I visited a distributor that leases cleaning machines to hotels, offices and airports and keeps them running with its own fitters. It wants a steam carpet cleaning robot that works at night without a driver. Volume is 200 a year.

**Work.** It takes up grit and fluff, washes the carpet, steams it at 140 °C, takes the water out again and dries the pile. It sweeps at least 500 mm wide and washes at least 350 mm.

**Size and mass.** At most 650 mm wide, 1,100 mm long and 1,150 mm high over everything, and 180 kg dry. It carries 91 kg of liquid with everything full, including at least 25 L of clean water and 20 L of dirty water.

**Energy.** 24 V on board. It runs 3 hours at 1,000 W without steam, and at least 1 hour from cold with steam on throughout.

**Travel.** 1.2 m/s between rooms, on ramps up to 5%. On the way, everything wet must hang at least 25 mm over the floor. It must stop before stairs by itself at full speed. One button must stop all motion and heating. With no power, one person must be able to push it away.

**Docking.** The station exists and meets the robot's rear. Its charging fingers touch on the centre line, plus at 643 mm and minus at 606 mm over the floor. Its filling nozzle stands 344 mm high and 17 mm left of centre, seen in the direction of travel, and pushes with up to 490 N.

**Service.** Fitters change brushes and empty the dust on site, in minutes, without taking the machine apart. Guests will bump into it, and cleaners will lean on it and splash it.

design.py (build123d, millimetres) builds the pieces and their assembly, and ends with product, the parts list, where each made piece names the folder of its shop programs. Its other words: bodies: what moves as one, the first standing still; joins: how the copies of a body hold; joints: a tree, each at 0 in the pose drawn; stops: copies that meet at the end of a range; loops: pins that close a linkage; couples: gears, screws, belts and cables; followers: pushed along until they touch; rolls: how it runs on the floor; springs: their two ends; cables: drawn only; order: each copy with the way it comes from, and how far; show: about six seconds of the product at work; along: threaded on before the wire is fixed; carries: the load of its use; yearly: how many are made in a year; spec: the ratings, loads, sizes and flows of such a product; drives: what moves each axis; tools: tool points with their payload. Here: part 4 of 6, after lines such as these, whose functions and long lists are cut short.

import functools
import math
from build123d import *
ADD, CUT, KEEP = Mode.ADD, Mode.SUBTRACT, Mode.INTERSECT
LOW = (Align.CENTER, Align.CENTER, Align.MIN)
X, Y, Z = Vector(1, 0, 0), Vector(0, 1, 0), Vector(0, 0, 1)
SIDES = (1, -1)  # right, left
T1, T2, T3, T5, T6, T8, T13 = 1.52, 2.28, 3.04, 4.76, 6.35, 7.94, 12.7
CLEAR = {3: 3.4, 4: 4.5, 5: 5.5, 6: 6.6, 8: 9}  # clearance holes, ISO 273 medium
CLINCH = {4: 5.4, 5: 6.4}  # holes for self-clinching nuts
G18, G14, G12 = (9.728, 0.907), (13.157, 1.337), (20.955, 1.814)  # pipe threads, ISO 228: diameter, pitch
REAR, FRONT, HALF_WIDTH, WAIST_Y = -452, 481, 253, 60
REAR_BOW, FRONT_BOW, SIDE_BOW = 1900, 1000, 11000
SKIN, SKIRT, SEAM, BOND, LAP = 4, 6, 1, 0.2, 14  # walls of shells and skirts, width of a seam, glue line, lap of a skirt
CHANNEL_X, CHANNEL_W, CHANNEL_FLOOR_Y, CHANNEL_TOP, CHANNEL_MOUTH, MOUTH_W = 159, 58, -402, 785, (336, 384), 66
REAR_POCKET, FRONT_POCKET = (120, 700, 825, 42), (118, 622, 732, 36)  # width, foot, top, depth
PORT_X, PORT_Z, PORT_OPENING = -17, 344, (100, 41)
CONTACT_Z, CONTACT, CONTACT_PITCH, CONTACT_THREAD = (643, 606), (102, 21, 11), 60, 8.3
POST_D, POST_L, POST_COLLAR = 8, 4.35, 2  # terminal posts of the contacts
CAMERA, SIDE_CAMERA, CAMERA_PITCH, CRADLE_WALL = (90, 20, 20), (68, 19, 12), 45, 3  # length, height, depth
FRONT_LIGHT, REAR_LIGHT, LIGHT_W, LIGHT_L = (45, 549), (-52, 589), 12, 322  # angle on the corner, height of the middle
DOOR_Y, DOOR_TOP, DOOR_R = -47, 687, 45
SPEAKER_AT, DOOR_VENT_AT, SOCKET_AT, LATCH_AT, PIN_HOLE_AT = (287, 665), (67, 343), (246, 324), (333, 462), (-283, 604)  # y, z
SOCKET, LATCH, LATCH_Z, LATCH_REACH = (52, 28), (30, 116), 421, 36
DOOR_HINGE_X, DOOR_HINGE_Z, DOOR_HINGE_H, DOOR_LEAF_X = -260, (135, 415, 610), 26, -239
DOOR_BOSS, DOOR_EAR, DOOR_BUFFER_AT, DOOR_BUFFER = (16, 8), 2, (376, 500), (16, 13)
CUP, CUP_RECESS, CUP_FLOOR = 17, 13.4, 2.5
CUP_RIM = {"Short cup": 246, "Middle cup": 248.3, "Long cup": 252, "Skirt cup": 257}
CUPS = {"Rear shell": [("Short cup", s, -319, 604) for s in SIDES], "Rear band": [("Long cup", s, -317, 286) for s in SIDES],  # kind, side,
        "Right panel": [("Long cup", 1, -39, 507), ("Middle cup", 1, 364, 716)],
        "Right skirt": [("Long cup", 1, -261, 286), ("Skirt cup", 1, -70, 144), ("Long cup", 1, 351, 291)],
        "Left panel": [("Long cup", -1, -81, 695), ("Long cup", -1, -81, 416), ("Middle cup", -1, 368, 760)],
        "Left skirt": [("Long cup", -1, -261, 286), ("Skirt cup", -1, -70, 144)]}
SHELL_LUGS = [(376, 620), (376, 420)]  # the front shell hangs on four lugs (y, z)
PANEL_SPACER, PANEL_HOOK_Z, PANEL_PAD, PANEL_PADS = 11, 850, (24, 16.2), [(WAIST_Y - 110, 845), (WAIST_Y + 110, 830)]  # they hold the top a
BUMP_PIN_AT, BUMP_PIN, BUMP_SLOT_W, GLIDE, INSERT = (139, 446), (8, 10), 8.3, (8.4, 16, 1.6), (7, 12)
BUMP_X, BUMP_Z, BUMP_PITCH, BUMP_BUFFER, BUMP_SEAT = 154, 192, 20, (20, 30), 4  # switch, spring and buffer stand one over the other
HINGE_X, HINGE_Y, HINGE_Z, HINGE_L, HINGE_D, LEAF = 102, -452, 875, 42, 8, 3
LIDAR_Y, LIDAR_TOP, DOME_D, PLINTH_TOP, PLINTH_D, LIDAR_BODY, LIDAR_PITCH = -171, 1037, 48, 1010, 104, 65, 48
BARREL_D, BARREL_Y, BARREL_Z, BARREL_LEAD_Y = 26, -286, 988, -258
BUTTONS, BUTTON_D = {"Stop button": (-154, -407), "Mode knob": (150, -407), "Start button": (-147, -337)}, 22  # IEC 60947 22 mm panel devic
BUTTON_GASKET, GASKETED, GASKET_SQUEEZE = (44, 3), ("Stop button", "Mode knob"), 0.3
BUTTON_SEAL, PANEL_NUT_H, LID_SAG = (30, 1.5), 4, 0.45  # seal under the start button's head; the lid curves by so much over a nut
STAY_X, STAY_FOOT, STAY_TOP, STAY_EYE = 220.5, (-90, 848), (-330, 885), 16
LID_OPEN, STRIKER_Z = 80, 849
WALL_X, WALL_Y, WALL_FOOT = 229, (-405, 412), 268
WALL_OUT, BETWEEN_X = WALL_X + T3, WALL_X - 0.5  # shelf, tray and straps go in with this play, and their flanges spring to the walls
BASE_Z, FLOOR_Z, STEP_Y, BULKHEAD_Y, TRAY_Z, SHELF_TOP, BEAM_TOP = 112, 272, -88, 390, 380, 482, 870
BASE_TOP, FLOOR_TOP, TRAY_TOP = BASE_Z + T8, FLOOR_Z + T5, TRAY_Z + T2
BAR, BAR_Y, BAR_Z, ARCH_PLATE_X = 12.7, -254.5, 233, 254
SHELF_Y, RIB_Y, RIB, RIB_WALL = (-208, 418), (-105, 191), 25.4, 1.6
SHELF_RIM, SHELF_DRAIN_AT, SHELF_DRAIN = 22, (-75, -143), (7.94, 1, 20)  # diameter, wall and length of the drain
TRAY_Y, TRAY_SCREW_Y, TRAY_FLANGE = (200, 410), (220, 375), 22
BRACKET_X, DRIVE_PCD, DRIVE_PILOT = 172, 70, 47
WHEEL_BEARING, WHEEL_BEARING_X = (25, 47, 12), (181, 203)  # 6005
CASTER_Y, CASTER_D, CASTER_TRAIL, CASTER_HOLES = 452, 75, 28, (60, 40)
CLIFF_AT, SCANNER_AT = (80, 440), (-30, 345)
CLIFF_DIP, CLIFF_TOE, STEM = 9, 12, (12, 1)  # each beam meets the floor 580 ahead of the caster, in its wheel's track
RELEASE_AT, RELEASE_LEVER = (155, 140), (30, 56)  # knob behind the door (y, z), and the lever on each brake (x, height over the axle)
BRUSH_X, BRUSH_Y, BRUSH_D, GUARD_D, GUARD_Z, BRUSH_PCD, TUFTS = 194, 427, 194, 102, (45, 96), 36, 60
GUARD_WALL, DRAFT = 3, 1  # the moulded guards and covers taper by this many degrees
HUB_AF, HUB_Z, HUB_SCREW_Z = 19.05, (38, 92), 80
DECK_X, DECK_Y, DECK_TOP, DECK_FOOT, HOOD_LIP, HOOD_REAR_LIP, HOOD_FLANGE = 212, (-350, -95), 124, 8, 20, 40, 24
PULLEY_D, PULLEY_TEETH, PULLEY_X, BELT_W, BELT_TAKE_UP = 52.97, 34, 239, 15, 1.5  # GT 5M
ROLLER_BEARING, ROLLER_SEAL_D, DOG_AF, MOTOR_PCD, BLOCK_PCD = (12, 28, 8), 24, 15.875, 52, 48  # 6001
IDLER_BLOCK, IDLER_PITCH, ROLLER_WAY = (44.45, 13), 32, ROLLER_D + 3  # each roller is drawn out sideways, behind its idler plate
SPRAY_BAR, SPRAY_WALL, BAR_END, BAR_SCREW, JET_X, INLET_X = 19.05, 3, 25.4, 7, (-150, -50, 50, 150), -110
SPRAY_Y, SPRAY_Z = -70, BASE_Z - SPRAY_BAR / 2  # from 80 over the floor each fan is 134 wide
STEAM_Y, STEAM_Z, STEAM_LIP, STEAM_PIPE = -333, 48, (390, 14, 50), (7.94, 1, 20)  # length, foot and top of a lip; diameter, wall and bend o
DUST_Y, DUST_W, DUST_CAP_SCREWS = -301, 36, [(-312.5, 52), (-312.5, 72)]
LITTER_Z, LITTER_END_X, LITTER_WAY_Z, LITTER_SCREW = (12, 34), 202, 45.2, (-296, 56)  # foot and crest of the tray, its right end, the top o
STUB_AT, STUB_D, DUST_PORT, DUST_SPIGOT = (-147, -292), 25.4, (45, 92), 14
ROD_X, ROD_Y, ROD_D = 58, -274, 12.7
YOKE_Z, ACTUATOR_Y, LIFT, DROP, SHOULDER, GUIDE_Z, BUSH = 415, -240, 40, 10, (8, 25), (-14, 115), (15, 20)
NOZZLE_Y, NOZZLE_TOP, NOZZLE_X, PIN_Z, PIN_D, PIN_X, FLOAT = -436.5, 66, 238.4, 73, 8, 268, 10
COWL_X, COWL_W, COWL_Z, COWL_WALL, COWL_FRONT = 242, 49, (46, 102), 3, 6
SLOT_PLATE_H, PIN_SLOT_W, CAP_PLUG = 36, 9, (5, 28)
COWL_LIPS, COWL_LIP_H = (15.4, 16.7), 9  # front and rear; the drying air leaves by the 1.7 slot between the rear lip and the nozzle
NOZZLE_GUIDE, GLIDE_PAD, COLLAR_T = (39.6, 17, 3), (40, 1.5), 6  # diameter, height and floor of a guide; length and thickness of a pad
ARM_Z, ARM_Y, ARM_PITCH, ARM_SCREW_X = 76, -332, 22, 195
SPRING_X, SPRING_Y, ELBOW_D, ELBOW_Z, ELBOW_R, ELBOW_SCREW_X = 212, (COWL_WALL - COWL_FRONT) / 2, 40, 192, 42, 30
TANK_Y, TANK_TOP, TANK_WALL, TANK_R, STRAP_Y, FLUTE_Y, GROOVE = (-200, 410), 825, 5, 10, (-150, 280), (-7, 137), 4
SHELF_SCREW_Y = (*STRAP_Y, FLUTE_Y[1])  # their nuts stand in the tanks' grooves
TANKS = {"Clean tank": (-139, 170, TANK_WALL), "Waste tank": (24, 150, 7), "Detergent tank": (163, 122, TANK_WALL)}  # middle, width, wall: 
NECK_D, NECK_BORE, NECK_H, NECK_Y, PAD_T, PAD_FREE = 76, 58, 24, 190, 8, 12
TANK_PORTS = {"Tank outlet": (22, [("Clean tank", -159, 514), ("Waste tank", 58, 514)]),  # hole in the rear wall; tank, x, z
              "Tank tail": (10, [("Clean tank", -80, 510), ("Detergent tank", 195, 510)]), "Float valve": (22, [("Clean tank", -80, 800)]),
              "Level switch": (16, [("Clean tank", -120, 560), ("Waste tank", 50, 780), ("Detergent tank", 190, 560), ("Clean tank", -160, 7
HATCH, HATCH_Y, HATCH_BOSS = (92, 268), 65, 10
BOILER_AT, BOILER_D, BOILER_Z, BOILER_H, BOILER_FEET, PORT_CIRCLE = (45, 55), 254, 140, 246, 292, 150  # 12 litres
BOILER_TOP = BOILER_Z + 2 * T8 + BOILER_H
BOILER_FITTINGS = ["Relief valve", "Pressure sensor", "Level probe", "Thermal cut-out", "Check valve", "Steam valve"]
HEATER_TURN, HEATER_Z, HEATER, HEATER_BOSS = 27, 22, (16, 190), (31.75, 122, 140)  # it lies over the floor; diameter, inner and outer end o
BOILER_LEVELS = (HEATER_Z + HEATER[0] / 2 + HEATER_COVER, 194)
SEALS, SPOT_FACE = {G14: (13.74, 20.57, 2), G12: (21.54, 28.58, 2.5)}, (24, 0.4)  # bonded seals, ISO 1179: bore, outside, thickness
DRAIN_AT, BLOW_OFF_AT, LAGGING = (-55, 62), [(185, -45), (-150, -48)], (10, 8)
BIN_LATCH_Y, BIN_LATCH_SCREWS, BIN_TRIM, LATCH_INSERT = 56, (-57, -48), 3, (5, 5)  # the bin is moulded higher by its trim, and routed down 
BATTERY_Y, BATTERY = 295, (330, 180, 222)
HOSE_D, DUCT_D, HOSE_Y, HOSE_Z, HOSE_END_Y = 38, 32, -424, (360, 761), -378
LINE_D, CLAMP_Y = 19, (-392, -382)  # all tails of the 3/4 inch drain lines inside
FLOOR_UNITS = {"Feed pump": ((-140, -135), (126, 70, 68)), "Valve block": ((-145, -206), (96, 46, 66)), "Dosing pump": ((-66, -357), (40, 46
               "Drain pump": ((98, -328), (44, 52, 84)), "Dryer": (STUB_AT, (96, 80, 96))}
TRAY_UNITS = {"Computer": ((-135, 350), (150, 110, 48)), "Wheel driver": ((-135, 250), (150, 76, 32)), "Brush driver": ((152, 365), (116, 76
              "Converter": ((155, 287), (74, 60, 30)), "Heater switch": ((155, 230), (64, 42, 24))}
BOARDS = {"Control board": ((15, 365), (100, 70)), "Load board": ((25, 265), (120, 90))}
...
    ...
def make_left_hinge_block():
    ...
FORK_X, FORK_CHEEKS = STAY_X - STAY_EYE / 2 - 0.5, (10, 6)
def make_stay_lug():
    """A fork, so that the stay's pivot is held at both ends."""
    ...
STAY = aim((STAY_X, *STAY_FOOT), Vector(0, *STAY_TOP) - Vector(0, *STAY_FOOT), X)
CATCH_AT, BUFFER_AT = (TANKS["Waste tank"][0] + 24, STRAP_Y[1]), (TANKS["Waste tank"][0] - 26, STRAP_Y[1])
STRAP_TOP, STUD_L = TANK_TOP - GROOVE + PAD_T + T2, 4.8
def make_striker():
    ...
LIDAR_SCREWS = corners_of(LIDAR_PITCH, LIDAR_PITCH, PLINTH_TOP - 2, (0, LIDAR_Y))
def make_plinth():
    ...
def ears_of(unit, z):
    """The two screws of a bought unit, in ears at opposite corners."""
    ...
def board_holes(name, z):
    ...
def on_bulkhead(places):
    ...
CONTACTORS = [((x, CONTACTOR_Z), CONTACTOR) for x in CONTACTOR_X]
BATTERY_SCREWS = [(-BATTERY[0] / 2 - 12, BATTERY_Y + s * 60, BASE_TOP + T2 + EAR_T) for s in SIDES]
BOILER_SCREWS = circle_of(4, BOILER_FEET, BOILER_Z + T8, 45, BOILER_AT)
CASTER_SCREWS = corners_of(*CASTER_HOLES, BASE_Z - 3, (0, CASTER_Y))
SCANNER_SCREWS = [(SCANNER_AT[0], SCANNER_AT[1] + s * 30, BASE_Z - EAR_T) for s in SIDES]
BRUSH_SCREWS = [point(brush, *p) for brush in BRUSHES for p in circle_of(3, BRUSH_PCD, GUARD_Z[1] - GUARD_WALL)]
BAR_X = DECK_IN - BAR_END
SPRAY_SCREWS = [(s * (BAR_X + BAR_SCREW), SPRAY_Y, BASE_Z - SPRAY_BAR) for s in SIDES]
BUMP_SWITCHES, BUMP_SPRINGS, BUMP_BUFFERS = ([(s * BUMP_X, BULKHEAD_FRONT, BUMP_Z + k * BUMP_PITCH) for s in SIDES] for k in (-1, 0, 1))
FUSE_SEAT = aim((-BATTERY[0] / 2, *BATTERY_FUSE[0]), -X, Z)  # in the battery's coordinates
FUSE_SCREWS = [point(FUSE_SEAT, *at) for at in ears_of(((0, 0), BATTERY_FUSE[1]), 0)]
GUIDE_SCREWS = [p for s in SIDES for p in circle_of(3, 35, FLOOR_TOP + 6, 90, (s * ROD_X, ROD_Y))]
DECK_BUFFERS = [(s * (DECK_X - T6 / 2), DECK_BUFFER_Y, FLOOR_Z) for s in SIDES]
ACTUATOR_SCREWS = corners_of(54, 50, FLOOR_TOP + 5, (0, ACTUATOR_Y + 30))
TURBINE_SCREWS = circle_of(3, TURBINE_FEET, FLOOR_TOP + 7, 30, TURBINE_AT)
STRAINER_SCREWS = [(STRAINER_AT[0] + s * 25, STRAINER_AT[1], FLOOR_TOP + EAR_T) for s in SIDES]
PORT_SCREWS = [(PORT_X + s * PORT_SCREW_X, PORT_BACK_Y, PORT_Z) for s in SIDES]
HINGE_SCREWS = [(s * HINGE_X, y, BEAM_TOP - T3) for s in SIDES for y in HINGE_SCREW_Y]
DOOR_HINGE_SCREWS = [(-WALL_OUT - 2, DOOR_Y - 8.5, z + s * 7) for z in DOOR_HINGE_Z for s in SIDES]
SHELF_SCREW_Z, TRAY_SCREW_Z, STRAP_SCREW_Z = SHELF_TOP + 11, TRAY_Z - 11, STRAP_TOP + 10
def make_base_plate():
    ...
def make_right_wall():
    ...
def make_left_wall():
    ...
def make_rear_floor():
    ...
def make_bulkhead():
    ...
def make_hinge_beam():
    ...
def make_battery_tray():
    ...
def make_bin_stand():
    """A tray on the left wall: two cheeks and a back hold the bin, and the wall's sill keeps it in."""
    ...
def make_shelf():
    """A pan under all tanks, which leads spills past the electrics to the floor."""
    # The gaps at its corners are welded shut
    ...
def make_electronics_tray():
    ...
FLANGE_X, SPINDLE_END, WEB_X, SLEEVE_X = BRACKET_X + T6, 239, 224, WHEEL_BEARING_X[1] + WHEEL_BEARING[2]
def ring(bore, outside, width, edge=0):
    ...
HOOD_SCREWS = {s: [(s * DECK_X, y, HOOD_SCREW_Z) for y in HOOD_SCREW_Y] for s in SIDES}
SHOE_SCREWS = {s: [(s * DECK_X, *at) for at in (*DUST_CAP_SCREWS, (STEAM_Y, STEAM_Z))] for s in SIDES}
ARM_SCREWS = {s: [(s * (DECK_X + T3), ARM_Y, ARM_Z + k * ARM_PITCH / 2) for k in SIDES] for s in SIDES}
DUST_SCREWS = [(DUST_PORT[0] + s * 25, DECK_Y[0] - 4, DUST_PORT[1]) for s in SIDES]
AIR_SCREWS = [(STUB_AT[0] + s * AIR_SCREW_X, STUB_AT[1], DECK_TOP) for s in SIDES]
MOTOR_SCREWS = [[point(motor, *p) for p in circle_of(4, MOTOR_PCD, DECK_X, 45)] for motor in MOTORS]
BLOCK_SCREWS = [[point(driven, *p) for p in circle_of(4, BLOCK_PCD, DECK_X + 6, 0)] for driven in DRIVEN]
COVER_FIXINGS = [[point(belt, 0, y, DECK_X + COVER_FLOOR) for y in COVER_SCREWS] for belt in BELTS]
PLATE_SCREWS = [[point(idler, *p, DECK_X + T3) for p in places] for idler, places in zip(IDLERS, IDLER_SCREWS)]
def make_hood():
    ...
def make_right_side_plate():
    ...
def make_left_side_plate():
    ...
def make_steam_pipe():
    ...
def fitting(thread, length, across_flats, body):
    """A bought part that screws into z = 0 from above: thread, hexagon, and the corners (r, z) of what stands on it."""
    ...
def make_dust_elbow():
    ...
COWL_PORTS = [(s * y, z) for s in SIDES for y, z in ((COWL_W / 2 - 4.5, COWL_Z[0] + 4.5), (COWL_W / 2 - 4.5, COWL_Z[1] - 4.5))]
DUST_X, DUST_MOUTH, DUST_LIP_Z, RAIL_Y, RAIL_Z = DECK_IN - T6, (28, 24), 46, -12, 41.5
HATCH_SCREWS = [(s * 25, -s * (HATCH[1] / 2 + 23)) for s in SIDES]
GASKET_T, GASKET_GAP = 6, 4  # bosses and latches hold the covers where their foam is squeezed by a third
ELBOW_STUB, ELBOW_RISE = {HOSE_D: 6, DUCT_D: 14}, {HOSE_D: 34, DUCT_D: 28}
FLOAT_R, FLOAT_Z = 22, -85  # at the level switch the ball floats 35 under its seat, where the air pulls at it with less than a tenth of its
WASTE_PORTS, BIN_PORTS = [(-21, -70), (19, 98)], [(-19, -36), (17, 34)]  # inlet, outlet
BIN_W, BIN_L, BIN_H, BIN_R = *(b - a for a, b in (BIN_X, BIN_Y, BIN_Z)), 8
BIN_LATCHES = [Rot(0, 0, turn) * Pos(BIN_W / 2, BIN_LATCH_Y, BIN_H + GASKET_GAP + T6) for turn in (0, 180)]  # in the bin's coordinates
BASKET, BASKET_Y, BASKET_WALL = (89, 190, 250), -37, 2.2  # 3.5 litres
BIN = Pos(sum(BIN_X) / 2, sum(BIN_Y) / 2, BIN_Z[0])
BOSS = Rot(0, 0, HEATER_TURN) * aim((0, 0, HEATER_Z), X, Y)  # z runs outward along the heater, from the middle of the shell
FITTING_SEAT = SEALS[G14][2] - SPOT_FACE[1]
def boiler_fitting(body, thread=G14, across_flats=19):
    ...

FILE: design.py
def make_relief_valve():
    with BuildPart() as p:
        fitting(G14, 10, 19, [(9, 7), (9, 34), (6, 36), (6, 42), (10, 42), (10, 46)])
        rounds([(0, 0, 16)], X, 9, 24)
    return p.part


def make_pressure_sensor():
    return boiler_fitting([(9, 7), (11, 9), (11, 36), (6, 38), (6, 46)])


def make_check_valve():
    """It lets water from its tail to its thread, into the boiler."""
    with BuildPart() as p:
        fitting(G14, 10, 19, [(8, 7), (8, 22), (4.5, 23), (4.5, 32)])
        holes([(0, 0, -10)], Z, 6, 42)
    return p.part


def make_thermal_cut_out():
    return boiler_fitting([(9, 7), (9, 18), (4, 18), (4, 26)])


def make_drain_plug():
    return boiler_fitting([(6, 7), (5, 8)])


def make_level_probe():
    with BuildPart() as p:
        fitting(G14, 10, 19, [(6, 7), (6, 24), (3, 24), (3, 32)])
        for s, level in zip(SIDES, BOILER_LEVELS):
            rounds([(s * 3, 0, 0)], -Z, 3, BOILER_H + T8 + FITTING_SEAT - level)
    return p.part


def make_steam_valve():
    with BuildPart() as p:
        fitting(G14, 10, 19, [(9, 7), (9, 20), (15, 20), (15, 46), (5, 46), (5, 50)])
        rounds([(0, 0, 14)], -Y, 9, 24)
    return p.part


def make_heater():
    with BuildPart() as p:
        fitting(G12, 14, 27, [(12, 7), (12, 16)])
        rounds([(0, 0, 0)], -Z, *HEATER)
    return p.part


# ---------------------------------------------------------------- Bought units
def footplate(size):
    w, d, _ = size
    block((-w / 2 - EAR, w / 2 + EAR), (-d / 2, d / 2), (0, EAR_T), r=3)
    holes(ears_of(((0, 0), size), 0), Z, CLEAR[4], EAR_T)


CASES = {**TRAY_UNITS, **PANEL_UNITS}


def socket_at(name, k):
    """The floor of a unit's k-th keyed socket."""
    (w, d, h), (row, k) = CASES[name][1], divmod(k, SOCKETS[name])
    return Vector(w * (k + 0.5) / SOCKETS[name] - w / 2, (9 - d / 2) * (-1) ** row, h - 4)


def cased_unit(name, fins=0):
    """A case on a footplate, with a row of sockets and cooling fins on top."""
    size = w, d, h = CASES[name][1]
    with BuildPart() as p:
        footplate(size)
        block((-w / 2, w / 2), (-d / 2, d / 2), (0, h), r=3)
        grooves = [Solid.make_box(4, d, 7, Plane((w * (k + 0.5) / fins - w / 2 - 2, 18 - d / 2, h - 7))) for k in range(1, fins - 1)]
        mouths = [Solid.make_box(10.4, 11, 4, Plane(socket_at(name, k) - Vector(5.2, 5.5))) for k in range(SOCKETS[name] + SECOND_ROW.get(name, 0))]
        add(grooves + mouths, mode=CUT)
    return p.part


def pump(size):
    w, d, h = size
    with BuildPart() as p:
        footplate(size)
        block((-w / 2, -w / 2 + 0.36 * w), (-d / 2, d / 2), (0, h), r=6, about=Axis.X)
        block((-w / 2, w / 2), (-d / 5, d / 5), (0, h / 2))
        rounds([(-w / 2 + 2, 0, h / 2 + 1)], X, min(d, h) - 8, w - 2)
        rounds([(-0.32 * w, s * d / 4, h - 1) for s in SIDES], Z, 9, 11)
    return p.part


def make_feed_pump():
    return pump(FLOOR_UNITS["Feed pump"][1])


def make_dosing_pump():
    return pump(FLOOR_UNITS["Dosing pump"][1])


def make_drain_pump():
    size = w, d, h = FLOOR_UNITS["Drain pump"][1]
    with BuildPart() as p:
        footplate(size)
        block((-w / 2, w / 2), (-d / 2, d / 2), (0, 30), r=8)
        rounds([(0, 0, 0)], Z, w - 2, h)
        rounds([(0, 0, 0)], Z, LINE_D, h + 20)
        pipe([(0, -10, 42), (0, -38, 42), (0, -38, h - 8)], 12, LINE_D)
    return p.part

def make_valve_block():
    size = w, d, h = FLOOR_UNITS["Valve block"][1]
    with BuildPart() as p:
        footplate(size)
        block((-w / 2, w / 2), (-d / 2, d / 2), (0, 24))
        for x in (-32, 32):
            block((x - 13, x + 13), (-5, 23), (24, h - 8), r=4)
            rounds([(x, 9, 24)], Z, 10, h - 24)
            rounds([(x, -15, 24)], Z, 8, 10)
        rounds([(w / 2, 0, 15)], X, 8, 8)
    return p.part


def make_dryer():
    size = w, d, h = FLOOR_UNITS["Dryer"][1]
    with BuildPart() as p:
        footplate(size)
        block((-w / 2, w / 2), (-d / 2, d / 2), (0, 40), r=6)
        rounds([(0, 0, 40)], Z, d - 2, h - 40)
        holes([(0, 0, h)], -Z, 48, 8)
        rounds([(0, 0, 0)], -Z, 25.4, 16)
        holes([(0, 0, -16)], Z, 21, 20)
    return p.part


def make_computer():
    return cased_unit("Computer", 14)


def make_wheel_driver():
    return cased_unit("Wheel driver", 12)


def make_brush_driver():
    return cased_unit("Brush driver", 10)


def make_converter():
    return cased_unit("Converter", 8)


def make_heater_switch():
    return cased_unit("Heater switch")


def make_main_fuse():
    size = w, d, h = BATTERY_FUSE[1]
    with BuildPart() as p:
        footplate(size)
        block((-w / 2, w / 2), (-d / 2, d / 2), (0, h - 12), r=3)
        rounds([(s * 22, 0, h - 12) for s in SIDES], Z, 8, 12)
    return p.part


def way_at(k):
    """The floor of the fuse block's k-th socket: the row at the bulkhead, then the front row."""
    w, d, _ = CASES["Fuse block"][1]
    return Vector(w * (k % FUSE_WAYS + 0.5) / FUSE_WAYS - w / 2, d / 2 - 4, FUSE_ROWS[k // FUSE_WAYS])


def make_fuse_block():
    size = w, d, h = CASES["Fuse block"][1]
    with BuildPart() as p:
        footplate(size)
        block((-w / 2, w / 2), (-d / 2, d / 2), (0, h), r=2)
        add([Solid.make_box(12, 4, 12, Plane(way_at(k) - Vector(6, 0, 6))) for k in range(2 * FUSE_WAYS)], mode=CUT)
    return p.part


def make_charge_diodes():
    return cased_unit("Charge diodes", 6)


def make_safety_relay():
    return cased_unit("Safety relay")


def round_unit(size):
    """A switch with a coil and two studs."""
    w, d, h = size
    with BuildPart() as p:
        footplate(size)
        rounds([(0, 0, 0)], Z, d - 2, h - 12)
        rounds([(s * 12, 0, h - 12) for s in SIDES], Z, 8, 12)
    return p.part


def make_isolator():
    return round_unit(PANEL_UNITS["Isolator"][1])


def make_contactor():
    return round_unit(CONTACTOR)


def make_battery():
    w, d, h = BATTERY
    with BuildPart() as p:
        block((-w / 2, w / 2), (-d / 2, d / 2), (0, h))
        fillet(p.edges(), 4)
        block((-w / 2 - 22, -w / 2 + 6), (-75, 75), (0, EAR_T), r=4)
        holes([(x, y - BATTERY_Y, 0) for x, y, _ in BATTERY_SCREWS], Z, CLEAR[6], EAR_T)
        block((-w / 2 - 28, -w / 2), (-42, 42), (110, 124), r=6)
        block((-w / 2 - 20, -w / 2), (-34, 34), (110, 124), CUT, 3)
        block((-w / 2 - 20, -w / 2), (-27, 27), (170, 198), r=3, about=Axis.X)
        holes(FUSE_SCREWS, X, 4, 8)
    return p.part


def make_turbine():
    r, top = TURBINE_D / 2, TURBINE_TOP - FLOOR_TOP
    with BuildPart() as p:
        extrude(outline([(x, y, 7) for x, y, _ in circle_of(3, TURBINE_FEET + 32, 0, 30)]), 7)
        turned([(30, 0), (48, 0), (48, 62), (r, 66), (r, top - 10, 6), (r - 20, top), (22, top), (22, top - 16), (17, top - 16), (17, top - 20), (0, top - 20), (0, 6), (30, 6)])
        holes(circle_of(3, TURBINE_FEET, 0, 30), Z, CLEAR[5], 7)
    return p.part


def make_turbine_sleeve():
    """Ribbed rubber between the flap valve's spigot and the turbine's inlet."""
    with BuildPart() as p:
        turned([(18.6, -16), (22, -16), (22.4, -13), (22, -12), (22.4, -9), (22, -8), (22.4, -5), (22, -4), (22, 0), (18.6, 0)])
    return p.part


def make_diverter():
    z = DUCT_Z - TURBINE_TOP
    with BuildPart() as p:
        block((-32, 32), (-32, 32), (0, 2 * z - 3), r=8)
        rounds([(0, 0, 0)], -Z, 38, 16)
        rounds([(0, 0, z)], -Y, HOSE_D, 52)
        rounds([(0, 0, z)], -X, DUCT_D, 52)
        block((30, 62), (-20, 20), (6, 42), r=4)
        holes([(0, 0, -16)], Z, 32, z + 30)
        holes([(0, 0, z)], -Y, HOSE_D - 5, 52)
        holes([(0, 0, z)], -X, DUCT_D - 5, 52)
        holes([(0, 0, z)], Y, G18[0], 32)
    return p.part


def make_vacuum_switch():
    """It trips when the float has shut, the bag is full or a hose is blocked, and the spraying stops."""
    with BuildPart() as p:
        fitting(G18, 6, 13, [(6, 7), (12, 8), (12, 24), (4, 24), (4, 28)])
    return p.part


def make_strainer():
    with BuildPart() as p:
        block((-32, 32), (-19, 19), (0, EAR_T), r=6)
        turned([(0, -104), (3, -104), (4.5, -92), (15, -92, 2), (15, 0), (17, 0), (17, 26), (0, 26)])
        rounds([(0, -26, 15)], Y, 9, 52)
        holes([(s * 25, 0, 0) for s in SIDES], Z, CLEAR[4], EAR_T)
    return p.part


def make_standoff():
    return ring(3, 4.2, STANDOFF)


def clinch_nut(d, across):
    with BuildPart() as p:
        turned([(d / 2, -0.9), (CLINCH[d] / 2, -0.9), (CLINCH[d] / 2, 0), (across / 2, 0), (across / 2, 2), (d / 2, 2)])
    return p.part


def make_clinch_nut_m4():
    return clinch_nut(4, 7.9)


def make_clinch_nut_m5():
    return clinch_nut(5, 8.7)


def circuit_board(name):
    w, d = BOARDS[name][1]
    with BuildPart() as p:
        Box(w, d, BOARD_T, align=LOW)
        holes(corners_of(w - 2 * BOARD_EDGE, d - 2 * BOARD_EDGE), Z, 3.2, BOARD_T)
    return p.part


def header_at(name, k):
    """The middle of a board's k-th header: the rear row from the left, then the front row."""
    count, depth = PLUG_ROWS[name], BOARDS[name][1][1]
    return Vector((k % count - (count - 1) / 2) * PLUG_PITCH, (depth / 2 - PLUG_EDGE) * (1 if k >= count else -1), BOARD_T)


def make_control_board():
    return circuit_board("Control board")


def make_load_board():
    return circuit_board("Load board")


HEADS = {"ISO4762": {3: (5.5, 3), 4: (7, 4), 5: (8.5, 5), 6: (10, 6)}, "ISO7380": {3: (5.7, 1.65), 4: (7.6, 2.2), 5: (9.5, 2.75), 8: (14, 4.4)},
         "ISO4017": {5: (8, 3.5)}, "TAPPING": {3.5: (6.6, 2.9), 4.2: (8, 3.49)}}


@functools.cache
def make_screw(name):
    """A standard screw, such as ISO4762 M4x12: the head bears on z = 0 and the shank points down."""
    standard, size = name.split()
    d, length = (float(v) for v in size.lstrip("M").split("x"))
    point_l = 0.8 * d if standard == "TAPPING" else min(0.12 * d, 0.6)
    shank = [(0, -length), (0.1 * d if standard == "TAPPING" else d / 2 - point_l, -length), (d / 2, point_l - length), (d / 2, 0)]
    across, high = HEADS[standard][d] if standard in HEADS else (d, 0)
    r = across / 2
    head = {"ISO4762": [(r, 0), (r, 0.9 * high), (r - 0.1 * high, high)], "ISO7380": [(r, 0), (r, 0.15 * high), (0.9 * r, 0.4 * high), (0.4 * r, high)],
            "TAPPING": [(r, 0), (r, 0.58 * high), (0.68 * r, high)]}.get(standard, [])
    with BuildPart() as p:
        turned([*shank, *head, (0, high)])
        if standard == "ISO4017":
            hexagon(across, 0, high)
        else:
            hexagon({"ISO4762": 0.8, "ISO7380": 0.6}.get(standard, 0.5) * d, high - 0.55 * (high or d), high, CUT)
    return p.part


# ---------------------------------------------------------------- Where each copy stands
HERE = [Location()]
NOZZLE = Pos(0, NOZZLE_Y, 0)
NOZZLE_GUIDES = [NOZZLE * Pos(s * SPRING_X, SPRING_Y, NOZZLE_TOP) for s in SIDES]
CASTER = Pos(0, CASTER_Y, 0)
HUBS = [brush * Rot(0, 0, -30) for brush in BRUSHES]
WASTE = Pos(TANKS["Waste tank"][0], HATCH_Y, TANK_TOP)
WASTE_COVER, BIN_COVER = WASTE * Pos(0, 0, GASKET_GAP), BIN * Pos(0, 0, BIN_H + GASKET_GAP)
HATCH_FIXINGS = [WASTE_COVER * Pos(*at) for at in HATCH_SCREWS]
BUMP_PINS = [aim((s * BUMP_PIN_AT[0], BUMP_PIN_AT[1], BUMP_Z + end * LUG_END), end * Z) for end in (-1, 1) for s in SIDES]
PADS = [aim((s * WALL_OUT, *at), s * X, Y) for s in SIDES for at in PANEL_PADS]
CAMERAS = [pocket_camera(REAR_POCKET, REAR, 1), pocket_camera(FRONT_POCKET, FRONT, -1), FRONT_CAMERA]
DOOR_LATCH, DOOR_SOCKET = door_seat(LATCH_AT[0], LATCH_Z, 0), door_seat(*SOCKET_AT, BOND + SKIRT)
DOOR_UNITS = {"latch": (DOOR_LATCH, LATCH_EARS), "socket": (DOOR_SOCKET, SOCKET_EARS)}
POSTS = [(s * CONTACT_PITCH / 2, REAR, z) for z in CONTACT_Z for s in SIDES]
BOILER_PORTS = [*(Pos(*at) for at in circle_of(len(BOILER_FITTINGS), PORT_CIRCLE, BOILER_TOP, 0, BOILER_AT)), BOILER * aim((*DRAIN_AT, BOILER_Z), -Z)]
HEATER_PORT = BOILER * Pos(0, 0, BOILER_Z + T8) * BOSS
BARS, DUST_NOZZLE, BATTERY_SEAT = [(SPRAY_Y, SPRAY_Z), (STEAM_Y, STEAM_Z)], Pos(0, DUST_Y, 0), Pos(0, BATTERY_Y, BASE_TOP + T2)
SPIGOTS = [aim((s * CHANNEL_X, HOSE_END_Y, HOSE_Z[0]), Y, -X) for s in SIDES]
CLIFF_SENSORS = [Pos(s * CLIFF_AT[0], CLIFF_AT[1], BASE_Z) * Rot(0, 0, -s * CLIFF_TOE) for s in SIDES]
STAY_ENDS = [Vector(STAY_X, *STAY_FOOT), Vector(STAY_X, *STAY_TOP)]
SPEAKER = aim((side_x(SPEAKER_AT[0], -SKIN - 0.06), *SPEAKER_AT), (-SIDE_BOW, WAIST_Y - SPEAKER_AT[0], 0), -Z)


def up(places, z):
    return [place * Pos(0, 0, z) for place in places]


def mirrored(plane):
    """The place on the left that answers to one on the right."""
    flip = lambda v: Vector(-v.X, v.Y, v.Z)
    return aim(flip(plane.origin), flip(plane.z_dir), flip(plane.x_dir))


def both_ends(x, y, z):
    """A piece that is symmetric in z, on the right as drawn and on the left turned over."""
    return [Pos(x, y, z), Pos(-x, y, z) * Rot(0, 180, 0)]


ROLLER_BEARINGS = [*up(DRIVEN, DECK_X), *up(DRIVEN, DECK_X + ROLLER_BEARING[2]), *up(IDLERS, DECK_X + T3)]
WHEEL_BEARINGS = [place for x in WHEEL_BEARING_X for place in up(WHEELS, x)]
PLACES = {
    **{name: HERE for name in ("Lid", "Rear shell", "Front shell", "Right panel", "Left panel", "Door panel", "Right skirt", "Left skirt", "Door skirt", "Rear band", "Bumper",
                               "Right pod", "Left pod", "Right hinge block", "Left hinge block", "Stay lug", "Striker", "Plinth", "Base plate", "Right wall", "Left wall", "Rear floor", "Bulkhead", "Hinge beam",
                               "Battery tray", "Bin stand", "Shelf", "Electronics tray", "Hood", "Right side plate", "Left side plate", "Dust elbow", "Air duct", "Steam pipe")},
    **{kind: [aim((s * WALL_OUT, y, z), s * X, Y) for cups in CUPS.values() for k, s, y, z in cups if k == kind] for kind in CUP_RIM},
    "Side camera": [pod_window().location, mirrored(pod_window())], "Depth camera": CAMERAS, "Camera cradle": CAMERAS[:2], "Front cradle": CAMERAS[2:],
    "Front light": [light_seat(FRONT_LIGHT, s).location for s in SIDES], "Rear light": [light_seat(REAR_LIGHT, s).location for s in SIDES],
    "Sonar": [sonar_seat(s).location for s in SIDES], "Sonar nut": [sonar_seat(s).offset(-SKIN - 4.1).location for s in SIDES],
    "Contact": [aim((0, REAR, z), -Y, X) for z in CONTACT_Z], "Terminal post": [aim(at, Y) for at in POSTS], "Speaker": [SPEAKER],
    "Shell lug": [lug for _, z in SHELL_LUGS for lug in both_ends(0, 0, z)], "Panel spacer": both_ends(0, 0, PIN_HOLE_AT[1]), "Panel hook": both_ends(0, 0, PANEL_HOOK_Z), "Panel pad": PADS,
    "Bumper lug": both_ends(0, 0, BUMP_Z), "Bumper ear": both_ends(0, 0, BUMP_EAR_Z + T8 / 2), **{name: BUMP_PINS for name in ("Bumper pin", "Bumper insert", "Glide washer")},
    **{name: [aim(at, Y, -s * X) for at, s in zip(places, SIDES)] for name, places in (("Bump switch", BUMP_SWITCHES), ("Switch plunger", BUMP_SWITCHES), ("Bumper spring", BUMP_SPRINGS), ("Bumper buffer", BUMP_BUFFERS))},
    "Drain hose": [Pos(s * CHANNEL_X, 0, 0) for s in SIDES], "Hose cap": [Pos(s * CHANNEL_X, HOSE_Y, HOSE_Z[1]) for s in SIDES],
    "Hose clip": [Pos(s * CHANNEL_X, HOSE_Y, HOSE_Z[1] + 1) for s in SIDES],
    "Hose clamp": [aim((s * CHANNEL_X, CLAMP_Y[0], HOSE_Z[0]), Y, s * X) for s in SIDES], **{name: SPIGOTS for name in ("Drain spigot", "Spigot nut", "Spigot bracket")},
    **{name: [Pos(point(spigot, 0, 44, 30))] for name, spigot in zip(("Spigot tail", "Drain valve"), SPIGOTS)},
    **{name: [Pos(PORT_X, PORT_BACK_Y, PORT_Z)] for name in ("Port box", "Port bracket")}, "Water port": [aim((PORT_X, PORT_BACK_Y, PORT_Z), -Y)],
    "Port ring": [aim((PORT_X, PORT_BACK_Y - PORT_GLAND[1] / 2, PORT_Z), -Y)], "Inlet valve": [aim((PORT_X, PORT_BACK_Y + PORT_WALL, PORT_Z), Y)],
    **{name: [Pos(DOOR_HINGE_X, DOOR_Y, z) for z in DOOR_HINGE_Z] for name in ("Door hinge", "Door leaf")},
    "Skirt pad": [Pos(0, 0, DOOR_HINGE_Z[0])], "Door pad": [Pos(0, 0, z) for z in DOOR_HINGE_Z[1:]], "Latch": [DOOR_LATCH], "Latch cam": [DOOR_LATCH],
    "Charge socket": [DOOR_SOCKET], "Door boss": [seat * Pos(x, y, z - DOOR_BOSS[1]) for seat, ears in DOOR_UNITS.values() for x, y, z in ears],
    "Door buffer": [aim((-WALL_OUT, *DOOR_BUFFER_AT), X)], "Deck buffer": [aim(at, -Z) for at in DECK_BUFFERS],
    **{name: [Pos(s * HINGE_X, HINGE_Y, HINGE_Z) for s in SIDES] for name in ("Lid hinge", "Lid leaf")},
    "Stay tube": [STAY], "Stay rod": [STAY], "Stay pivot": [aim((WALL_X, *STAY_FOOT), -X), aim((FORK_X, *STAY_TOP), X)],
    "Magnet": [Pos(*CATCH_AT, STRIKER_Z), *PADS], "Buffer": [Pos(*BUFFER_AT, STRAP_TOP)], "Lid catch": [Pos(*CATCH_AT, STRAP_TOP)],
    "Lidar": [Pos(0, LIDAR_Y, PLINTH_TOP - 5)], "Colour camera": [aim((0, BARREL_Y, BARREL_Z), (0, 1, 0.1))],
    "Button gasket": [on_lid(*BUTTONS[name]).location for name in GASKETED], "Button seal": [on_lid(*BUTTONS["Start button"]).location],
    **{name: [on_lid(*at, GASKET_SQUEEZE - (BUTTON_GASKET if name in GASKETED else BUTTON_SEAL)[1]).location] for name, at in BUTTONS.items()}, "Panel nut": [on_lid(*at, SKIN + LID_SAG + PANEL_NUT_H).location for at in BUTTONS.values()],
    "Cross bar": [Pos(0, BAR_Y, BAR_Z)], "Arch plate": [Pos(s * (ARCH_PLATE_X + T3 / 2), 0, 0) for s in SIDES],
    "Shelf drain": [Pos(*SHELF_DRAIN_AT, SHELF_TOP - SHELF_DRAIN[2])], "Shelf rib": [Pos(0, y, SHELF_TOP - T2) for y in RIB_Y], "Tank strap": [Pos(0, y, 0) for y in STRAP_Y], "Strap pad": [Pos(0, y, STRAP_TOP - T2) for y in STRAP_Y],
    **{name: WHEELS for name in ("Wheel bracket", "Drive motor", "Drive output", "Wheel housing", "Spindle", "Wheel", "Tyre", "Motor key", "Wheel key")},
    "Wheel bearing inner": WHEEL_BEARINGS, "Wheel bearing outer": WHEEL_BEARINGS, "Bearing spacer": up(WHEELS, WHEEL_BEARING_X[0] + WHEEL_BEARING[2]),
    "Wheel seal": up(WHEELS, SLEEVE_X), "Seal sleeve": up(WHEELS, SLEEVE_X), "Wheel washer": up(WHEELS, SPINDLE_END),
    "Caster plate": [CASTER], "Caster fork": [CASTER], "Caster wheel": [aim((0, CASTER_Y - CASTER_TRAIL, CASTER_D / 2), X)],
    "Cliff sensor": CLIFF_SENSORS, "Floor scanner": [Pos(*SCANNER_AT, BASE_Z)],
    "Release knob": [aim((-WALL_OUT, *RELEASE_AT), -X)], "Stem nut": [*up(CLIFF_SENSORS, T8), aim((-WALL_X, *RELEASE_AT), X), *(aim(at, Y, X) for at in BUMP_SWITCHES)],
    "Brush motor": BRUSHES, "Brush shaft": BRUSHES, "Brush guard": BRUSHES, "Brush seal": up(BRUSHES, GUARD_Z[1] - GUARD_WALL), "Brush hub": HUBS, "Side brush": HUBS,
    "Roller motor": MOTORS, "Motor shaft": MOTORS, "Pulley": MOTORS, "Roller pulley": DRIVEN, "Pulley key": MOTORS + DRIVEN, "Belt": BELTS, "Belt cover": BELTS, "Drive block": DRIVEN, "Dog shaft": DRIVEN,
    "Motor screw": [aim(at, s * X) for s, places in zip(SIDES, MOTOR_SCREWS) for at in places],
    "Roller": DRIVEN, "Roller seal": up(DRIVEN, DECK_X - 4) + up(IDLERS, DECK_X + T3 - 4.3), "Roller bearing inner": ROLLER_BEARINGS, "Roller bearing outer": ROLLER_BEARINGS,
    "Idler shaft": IDLERS, "Idler block": up(IDLERS, DECK_X + T3), "Idler washer": up(IDLERS, DECK_X + T3 + ROLLER_BEARING[2]),
    "Rear idler plate": IDLERS[:1], "Front idler plate": IDLERS[1:], "Idler cap": up(IDLERS, DECK_X + T3 + IDLER_BLOCK[1]),
    "Spray bar": [Pos(0, *BARS[0])], "Steam bar": [Pos(0, *BARS[1])], "Bar end": [aim((s * BAR_X, *at), s * X, Y) for at in BARS for s in SIDES],
    "Jet": [aim((x, y, z - SPRAY_BAR / 2), -Z) for y, z in BARS for x in JET_X], "Bar inlet": [Pos(INLET_X, SPRAY_Y, BASE_Z)],
    **{name: [Pos(0, STEAM_Y, 0) * Rot(0, 0, turn) for turn in (0, 180)] for name in ("Steam lip", "Steam skirt")},
    **{name: [DUST_NOZZLE] for name in ("Dust nozzle", "Litter tray", "Litter ramp", "Litter end", "Litter grip")}, "Dust cap": [DUST_NOZZLE * Pos(s * (DUST_X + T6 / 2), 0, 0) for s in SIDES], "Dust duct": [DUST_NOZZLE * Pos(DUST_PORT[0], 0, 0)],
    "Air stub": [Pos(*STUB_AT, DECK_TOP - T2)], "Rod foot": [Pos(s * ROD_X, ROD_Y, DECK_TOP) for s in SIDES], "Lift rod": [Pos(s * ROD_X, ROD_Y, DECK_TOP + 5) for s in SIDES],
    "Rod plate": [Pos(0, ROD_Y, DECK_TOP - T2 - T5)], "Shoulder screw": [Pos(0, ACTUATOR_Y, YOKE_Z)],
    "Guide bush": [Pos(s * ROD_X, ROD_Y, FLOOR_TOP + z) for z in (GUIDE_Z[0], GUIDE_Z[1] - BUSH[1]) for s in SIDES],
    "Rod guide": [Pos(s * ROD_X, ROD_Y, FLOOR_TOP) for s in SIDES], "Yoke": [Pos(0, 0, YOKE_Z)], **{name: [Pos(0, ACTUATOR_Y, FLOOR_TOP)] for name in ("Actuator", "Actuator rod")},
    "Nozzle": [NOZZLE], "Suction elbow": [NOZZLE], "Cowl": [NOZZLE], "Nozzle cap": [NOZZLE * Pos(s * (NOZZLE_X + T3 / 2), 0, 0) for s in SIDES],
    "Nozzle pin": [aim((s * (NOZZLE_X + T3), NOZZLE_Y, PIN_Z), s * X) for s in SIDES], "Cowl end": [NOZZLE * Pos(s * (COWL_X + T3 / 2), 0, 0) for s in SIDES],
    "Slot plate": [NOZZLE * Pos(s * (COWL_X + 1.5 * T3), 0, 0) for s in SIDES], "Nozzle arm": both_ends(0, 0, ARM_Z), "Elbow collar": [NOZZLE * Pos(0, 0, COWL_Z[1])],
    "Nozzle guide": NOZZLE_GUIDES, "Nozzle spring": up(NOZZLE_GUIDES, NOZZLE_GUIDE[2]), "Glide pad": [NOZZLE * Pos(s * SPRING_X, -COWL_LIPS[1], COWL_Z[0]) for s in SIDES],
    **{name: [Pos(x, 0, SHELF_TOP)] for name, (x, _, _) in TANKS.items()},

    "Tank cap": [Pos(TANKS[name][0], NECK_Y, TANK_TOP + NECK_H) for name in ("Detergent tank", "Clean tank")],
    **{name: [aim((x, TANK_Y[0], z), -Y) for _, x, z in ports] for name, (_, ports) in TANK_PORTS.items()},
    "Hatch boss": up(HATCH_FIXINGS, -GASKET_GAP), "Knurled screw": [*up(HATCH_FIXINGS, T6), aim((-DECK_X - T3, *LITTER_SCREW), -X)],
    "Waste gasket": up([WASTE_COVER], -GASKET_T), "Waste cover": [WASTE_COVER], "Basket": [WASTE * Pos(0, BASKET_Y, 0)],
    "Waste elbow": [WASTE_COVER * Pos(*at) for at in WASTE_PORTS], "Float cage": [WASTE_COVER * Pos(*WASTE_PORTS[1])], "Float ball": [WASTE_COVER * Pos(*WASTE_PORTS[1], FLOAT_Z)],
    "Dust bin": [BIN], "Bin gasket": up([BIN_COVER], -GASKET_T), "Bin cover": [BIN_COVER],
    "Bin elbow": [BIN_COVER * Pos(*at) for at in BIN_PORTS], "Filter": [BIN_COVER], "Dust bag": [BIN_COVER], "Bin latch": [BIN * latch for latch in BIN_LATCHES],
    "Latch insert": [BIN * latch * aim((0, 0, z), X) for latch in BIN_LATCHES for z in BIN_LATCH_SCREWS],
    "Hose cuff": [BIN_COVER * aim((x, y - ELBOW_RISE[DUCT_D] - 14, ELBOW_RISE[DUCT_D]), -Y) for x, y in BIN_PORTS],
    "Boiler floor": up([BOILER], BOILER_Z), "Boiler shell": up([BOILER], BOILER_Z + T8), "Lagging": up([BOILER], BOILER_Z + T8), "Boiler head": up([BOILER], BOILER_TOP - T8),
    "Boiler foot": [Pos(x, y, BASE_TOP) for x, y, _ in BOILER_SCREWS], **{name: up([port], FITTING_SEAT) for name, port in zip((*BOILER_FITTINGS, "Drain plug"), BOILER_PORTS)},
    "Port seal": up(BOILER_PORTS, -SPOT_FACE[1]), "Heater boss": up([HEATER_PORT], HEATER_BOSS[1]), "Heater seal": up([HEATER_PORT], HEATER_BOSS[2]), "Heater": up([HEATER_PORT], HEATER_BOSS[2] + SEALS[G12][2]),
    "Head lagging": up([BOILER], BOILER_TOP), "Floor lagging": up([BOILER], BOILER_Z - LAGGING[1]), "Blow-off": [Pos(*at, BASE_TOP) for at in BLOW_OFF_AT], "Base grommet": [Pos(*BASE_WAY[0], BASE_TOP)],
    **{name: [Pos(*at, FLOOR_TOP)] for name, (at, _) in FLOOR_UNITS.items()}, **{name: [Pos(*at, TRAY_TOP)] for name, (at, _) in TRAY_UNITS.items()},
    **{name: [BULKHEAD.location * Pos(*at)] for name, (at, _) in PANEL_UNITS.items()}, "Contactor": [BULKHEAD.location * Pos(*at) for at, _ in CONTACTORS],
    **{name: [Pos(*at, TRAY_Z + STANDOFF)] for name, (at, _) in BOARDS.items()}, "Standoff": [Pos(*at) for name in BOARDS for at in board_holes(name, TRAY_Z)],
    **{name: [Pos(*middle, FLOOR_TOP)] for name, (middle, _) in FLOOR_WAYS.items()},
    "Battery": [BATTERY_SEAT], "Main fuse": [BATTERY_SEAT * FUSE_SEAT], "Turbine": [Pos(*TURBINE_AT, FLOOR_TOP)], "Strainer": [Pos(*STRAINER_AT, FLOOR_TOP)],
    **{name: [Pos(*TURBINE_AT, TURBINE_TOP)] for name in ("Diverter", "Turbine sleeve")}, "Vacuum switch": [aim((TURBINE_AT[0], TURBINE_AT[1] + 32, DUCT_Z), Y)],
}
PLACES["Pick-up"] = [Pos(PLACES["Tank outlet"][1].position + Y * TANK_WALL)]

# Screws by job: the standard screw, the way in which it is driven, and where its head bears
SCREWS = {
    "caster": ("ISO4762 M6x10", Z, CASTER_SCREWS), "scanner": ("ISO4762 M4x8", Z, SCANNER_SCREWS), "brush motors": ("ISO4762 M4x35", Z, BRUSH_SCREWS),
    "spray bar": ("ISO4762 M5x25", Z, SPRAY_SCREWS), "guides": ("ISO4762 M4x10", -Z, GUIDE_SCREWS), "actuator": ("ISO4762 M5x10", -Z, ACTUATOR_SCREWS),
    "turbine": ("ISO4762 M5x12", -Z, TURBINE_SCREWS), "battery": ("ISO4762 M6x12", -Z, BATTERY_SCREWS), "boiler": ("ISO4762 M6x35", -Z, BOILER_SCREWS),
    "floor units": ("ISO4762 M4x8", -Z, [at for name, unit in FLOOR_UNITS.items() if name != "Dosing pump" for at in ears_of(unit, FLOOR_TOP + EAR_T)] + STRAINER_SCREWS),
    "dosing pump": ("ISO4762 M4x8", -Z, ears_of(FLOOR_UNITS["Dosing pump"], FLOOR_TOP + EAR_T)),
    "port": ("ISO4762 M4x8", Y, PORT_SCREWS), "main fuse": ("ISO4762 M4x8", X, [point(BATTERY_SEAT, *at) - X * EAR_T for at in FUSE_SCREWS]),
    "tray units": ("ISO4762 M4x8", -Z, [at for unit in TRAY_UNITS.values() for at in ears_of(unit, TRAY_TOP + EAR_T)]),
    "panel units": ("ISO4762 M4x8", -Y, on_bulkhead([at for unit in [*PANEL_UNITS.values(), *CONTACTORS] for at in ears_of(unit, EAR_T)])),
    "boards": ("ISO4762 M3x8", -Z, [at for name in BOARDS for at in board_holes(name, TRAY_Z + STANDOFF + BOARD_T)]),
    "lid hinges": ("ISO7380 M4x8", Z, HINGE_SCREWS), "lid leaves": ("TAPPING 4.2x13", Z, LEAF_SCREWS), "lidar": ("ISO4762 M3x8", -Z, LIDAR_SCREWS),
    "stay foot": ("ISO7380 M5x16", -X, [(WALL_OUT, *STAY_FOOT)]), "stay top": ("ISO4017 M5x35", X, [(FORK_X - FORK_CHEEKS[0], *STAY_TOP)]),
    "door hinges": ("ISO7380 M4x8", X, DOOR_HINGE_SCREWS), "door leaves": ("TAPPING 3.5x9.5", -X, [(DOOR_LEAF_X + 2, DOOR_Y + 20, z + s * 7) for z in DOOR_HINGE_Z for s in SIDES]),
    "contacts": ("ISO4762 M5x12", -Y, [(x, y + POST_L + POST_COLLAR, z) for x, y, z in POSTS]),
    **{job: ("TAPPING 3.5x9.5", -way_of(seat), [point(seat, x, y, z + DOOR_EAR) for x, y, z in ears]) for job, (seat, ears) in DOOR_UNITS.items()},
    **{f"camera {k}": ("ISO4762 M3x8", -way_of(place), [point(place, s * CAMERA_PITCH / 2, 0, CAMERA[2] + CRADLE_WALL) for s in SIDES]) for k, place in enumerate(CAMERAS)},
    "rods": ("ISO4762 M6x20", Z, [(s * ROD_X, ROD_Y, DECK_TOP - T2 - T5) for s in SIDES]),
    "yoke": ("ISO4762 M6x16", -Z, [(s * ROD_X, ROD_Y, YOKE_Z + T6) for s in SIDES]),
    "dust duct": ("ISO4762 M4x8", -Z, [point(DUST_NOZZLE, DUST_PORT[0] + s * ELBOW_SCREW_X, 0, NOZZLE_TOP + 4) for s in SIDES]),
    "dust elbow": ("ISO4762 M4x10", Y, DUST_SCREWS), "elbow": ("ISO4762 M4x8", -Z, [(s * ELBOW_SCREW_X, NOZZLE_Y, NOZZLE_TOP + 4) for s in SIDES]),
    "spring seats": ("ISO4762 M4x8", -Z, [point(guide, 0, 0, NOZZLE_GUIDE[2]) for guide in NOZZLE_GUIDES]), "spring pins": ("ISO4026 M4x10", -Z, [point(guide, 0, 0, COWL_Z[1] - NOZZLE_TOP) for guide in NOZZLE_GUIDES]),
    "bumper springs": ("ISO4762 M6x10", -Y, BUMP_SPRINGS), "air duct": ("TAPPING 3.5x9.5", -Z, AIR_SCREWS),
    "cowl arms": ("ISO4762 M4x8", -Y, [(s * ARM_SCREW_X, NOZZLE_Y + COWL_W / 2 + T3, ARM_Z + k * 9) for s in SIDES for k in SIDES]),
}
for k, (s, hand) in enumerate(zip(SIDES, ("right", "left"))):
    inward = -s * X
    SCREWS.update({f"{hand} {job}": screws for job, screws in {
        "housing": ("ISO4762 M6x25", inward, [point(WHEELS[k], *p) for p in circle_of(4, DRIVE_PCD, FLANGE_X + 8, 45)]),
        "wheel": ("ISO7380 M8x16", inward, [point(WHEELS[k], 0, 0, SPINDLE_END + 2)]),
        "hub": ("ISO4026 M4x5", way_of(BRUSHES[k], -X), [point(BRUSHES[k], 9, 0, HUB_SCREW_Z)]), "brush": ("ISO4762 M6x16", Z, [point(BRUSHES[k], 0, 0, 32)]),
        "shelf": ("ISO7380 M5x8", inward, [(s * WALL_OUT, y, SHELF_SCREW_Z) for y in SHELF_SCREW_Y]),
        "tray": ("ISO7380 M5x8", inward, [(s * WALL_OUT, y, TRAY_SCREW_Z) for y in TRAY_SCREW_Y]),
        "straps": ("ISO7380 M5x8", inward, [(s * WALL_OUT, y, STRAP_SCREW_Z) for y in STRAP_Y]),
        "shells": ("ISO7380 M5x8", inward, [(s * (WALL_OUT + CUP_FLOOR), y, z) for cups in CUPS.values() for _, side, y, z in cups if side == s]),
        "lug": ("ISO7380 M5x10", inward, [(s * (WALL_OUT + 4), *at) for at in SHELL_LUGS]), "panel": ("ISO4762 M3x16", inward, [(s * (WALL_OUT + PANEL_SPACER), *PIN_HOLE_AT)]),
        "bin latch": ("ISO7380 M4x6", inward, [point(BIN * BIN_LATCHES[k], 1.5, 0, z) for z in BIN_LATCH_SCREWS]),
        "shoes": ("ISO7380 M5x12", inward, SHOE_SCREWS[s]), "hood": ("ISO7380 M5x12", inward, HOOD_SCREWS[s]),
        "block": ("ISO4762 M4x12", inward, BLOCK_SCREWS[k]),
        "cover": ("ISO4762 M4x8", inward, COVER_FIXINGS[k]), "idler plate": ("ISO7380 M5x10", inward, PLATE_SCREWS[k]), "arm": ("ISO7380 M5x10", inward, ARM_SCREWS[s]),
        "idler block": ("ISO7380 M4x20", inward, [point(IDLERS[k], *p) for p in corners_of(IDLER_PITCH, IDLER_PITCH, DECK_X + T3 + IDLER_BLOCK[1])]),
        "idler": ("ISO7380 M5x10", inward, [point(IDLERS[k], 0, 0, DECK_X + T3 + ROLLER_BEARING[2] + 1.2)]),
        "motor pulley": ("ISO4026 M4x8", -Z, [point(MOTORS[k], 0, 15.5, PULLEY_X)]), "roller pulley": ("ISO4026 M4x8", -Z, [point(DRIVEN[k], 0, 15.5, PULLEY_X)]),
        "pin": ("ISO4762 M4x12", s * X, [(s * NOZZLE_X, NOZZLE_Y, PIN_Z)]), "cap plug": ("ISO4026 M4x5", inward, [point(NOZZLE, s * (NOZZLE_X + T3), *CAP_PLUG)]),
        "cowl end": ("ISO4762 M3x8", inward, [(s * (COWL_X + T3), NOZZLE_Y + y, z) for y, z in COWL_PORTS])}.items()})

SCREW_KINDS = {"ISO4762": "Cap screw", "ISO7380": "Button screw", "ISO4017": "Hexagon screw", "ISO4026": "Set screw", "TAPPING": "Tapping screw"}
SCREW_PIECES, SCREWS_OF = {}, {}
for job, (standard, way, places) in SCREWS.items():
    name = f"{SCREW_KINDS[standard.split()[0]]} {standard.split()[1]}"
    SCREW_PIECES[name], there = standard, PLACES.setdefault(name, [])
    SCREWS_OF[job] = [f"{name}-{len(there) + k + 1}" for k in range(len(places))]
    there += [aim(place, -way) for place in places]


def behind(job, grip):
    """The nuts of a job's screws, whose seats lie grip beyond the heads: size and place."""
    standard, way, places = SCREWS[job]
    return [(standard.split()[1][:2], aim(Vector(at) + way * grip, way)) for at in places]


# Self-clinching nuts, by the sheet that holds them
FLANGE_GRIP = WALL_OUT - BETWEEN_X + T2
NUTS = {"Hood-1": behind("dust elbow", 4 + T2), "Electronics tray-1": behind("tray units", EAR_T + T2), "Left wall-1": behind("door hinges", 2 + T3),
        "Tank strap-2": [("M5", aim((*at, STRAP_TOP - T2), -Z)) for at in (CATCH_AT, BUFFER_AT)]}
for hand, idler in (("right", "Rear"), ("left", "Front")):
    for sheet, nuts in {f"{hand.title()} wall-1": behind(f"{hand} shells", CUP_FLOOR + T3) + behind(f"{hand} lug", 4 + T3), "Hood-1": behind(f"{hand} hood", T6 + T2),
                        "Shelf-1": behind(f"{hand} shelf", FLANGE_GRIP), "Electronics tray-1": behind(f"{hand} tray", FLANGE_GRIP),
                        **{f"Tank strap-{k + 1}": [nut] for k, nut in enumerate(behind(f"{hand} straps", FLANGE_GRIP))},
                        f"{idler} idler plate-1": behind(f"{hand} idler block", IDLER_BLOCK[1] + T3)}.items():
        NUTS.setdefault(sheet, []).extend(nuts)
NUTS_OF = {sheet: {} for sheet in NUTS}
for sheet, nuts in NUTS.items():
    for size, place in nuts:
        there = PLACES.setdefault(f"Clinch nut {size}", [])
        there.append(place)
        NUTS_OF[sheet][f"Clinch nut {size}-{len(there)}"] = way_of(place)


def copies(name, piece):
    return [place * piece for place in PLACES[name]]


if __name__ == "__main__":
    assembly = Compound(children=[
        *copies("Lid", make_lid()),  # Lid
        *copies("Rear shell", make_rear_shell()),  # Rear shell
        *copies("Front shell", make_front_shell()),  # Front shell
        *copies("Right panel", make_right_panel()),  # Right panel
        *copies("Left panel", make_left_panel()),  # Left panel
        *copies("Door panel", make_door_panel()),  # Door panel
        *copies("Right skirt", make_right_skirt()),  # Right skirt
        *copies("Left skirt", make_left_skirt()),  # Left skirt
        *copies("Door skirt", make_door_skirt()),  # Door skirt
        *copies("Rear band", make_rear_band()),  # Rear band
        *copies("Bumper", make_bumper()),  # Bumper
        *copies("Right pod", make_right_pod()),  # Right pod
        *copies("Left pod", make_left_pod()),  # Left pod
        *copies("Right hinge block", make_right_hinge_block()),  # Right hinge block
        *copies("Left hinge block", make_left_hinge_block()),  # Left hinge block
        *copies("Stay lug", make_stay_lug()),  # Stay lug
        *copies("Striker", make_striker()),  # Striker
        *copies("Plinth", make_plinth()),  # Plinth
        *copies("Base plate", make_base_plate()),  # Base plate
        *copies("Right wall", make_right_wall()),  # Right wall
        *copies("Left wall", make_left_wall()),  # Left wall
        *copies("Rear floor", make_rear_floor()),  # Rear floor
        *copies("Bulkhead", make_bulkhead()),  # Bulkhead
        *copies("Hinge beam", make_hinge_beam()),  # Hinge beam
        *copies("Battery tray", make_battery_tray()),  # Battery tray
        *copies("Bin stand", make_bin_stand()),  # Bin stand
        *copies("Shelf", make_shelf()),  # Shelf
        *copies("Electronics tray", make_electronics_tray()),  # Electronics tray
        *copies("Hood", make_hood()),  # Hood
        *copies("Right side plate", make_right_side_plate()),  # Right side plate
        *copies("Left side plate", make_left_side_plate()),  # Left side plate
        *copies("Dust elbow", make_dust_elbow()),  # Dust elbow
        *copies("Steam pipe", make_steam_pipe()),  # Steam pipe
        *copies("Short cup", make_short_cup()),  # Short cup
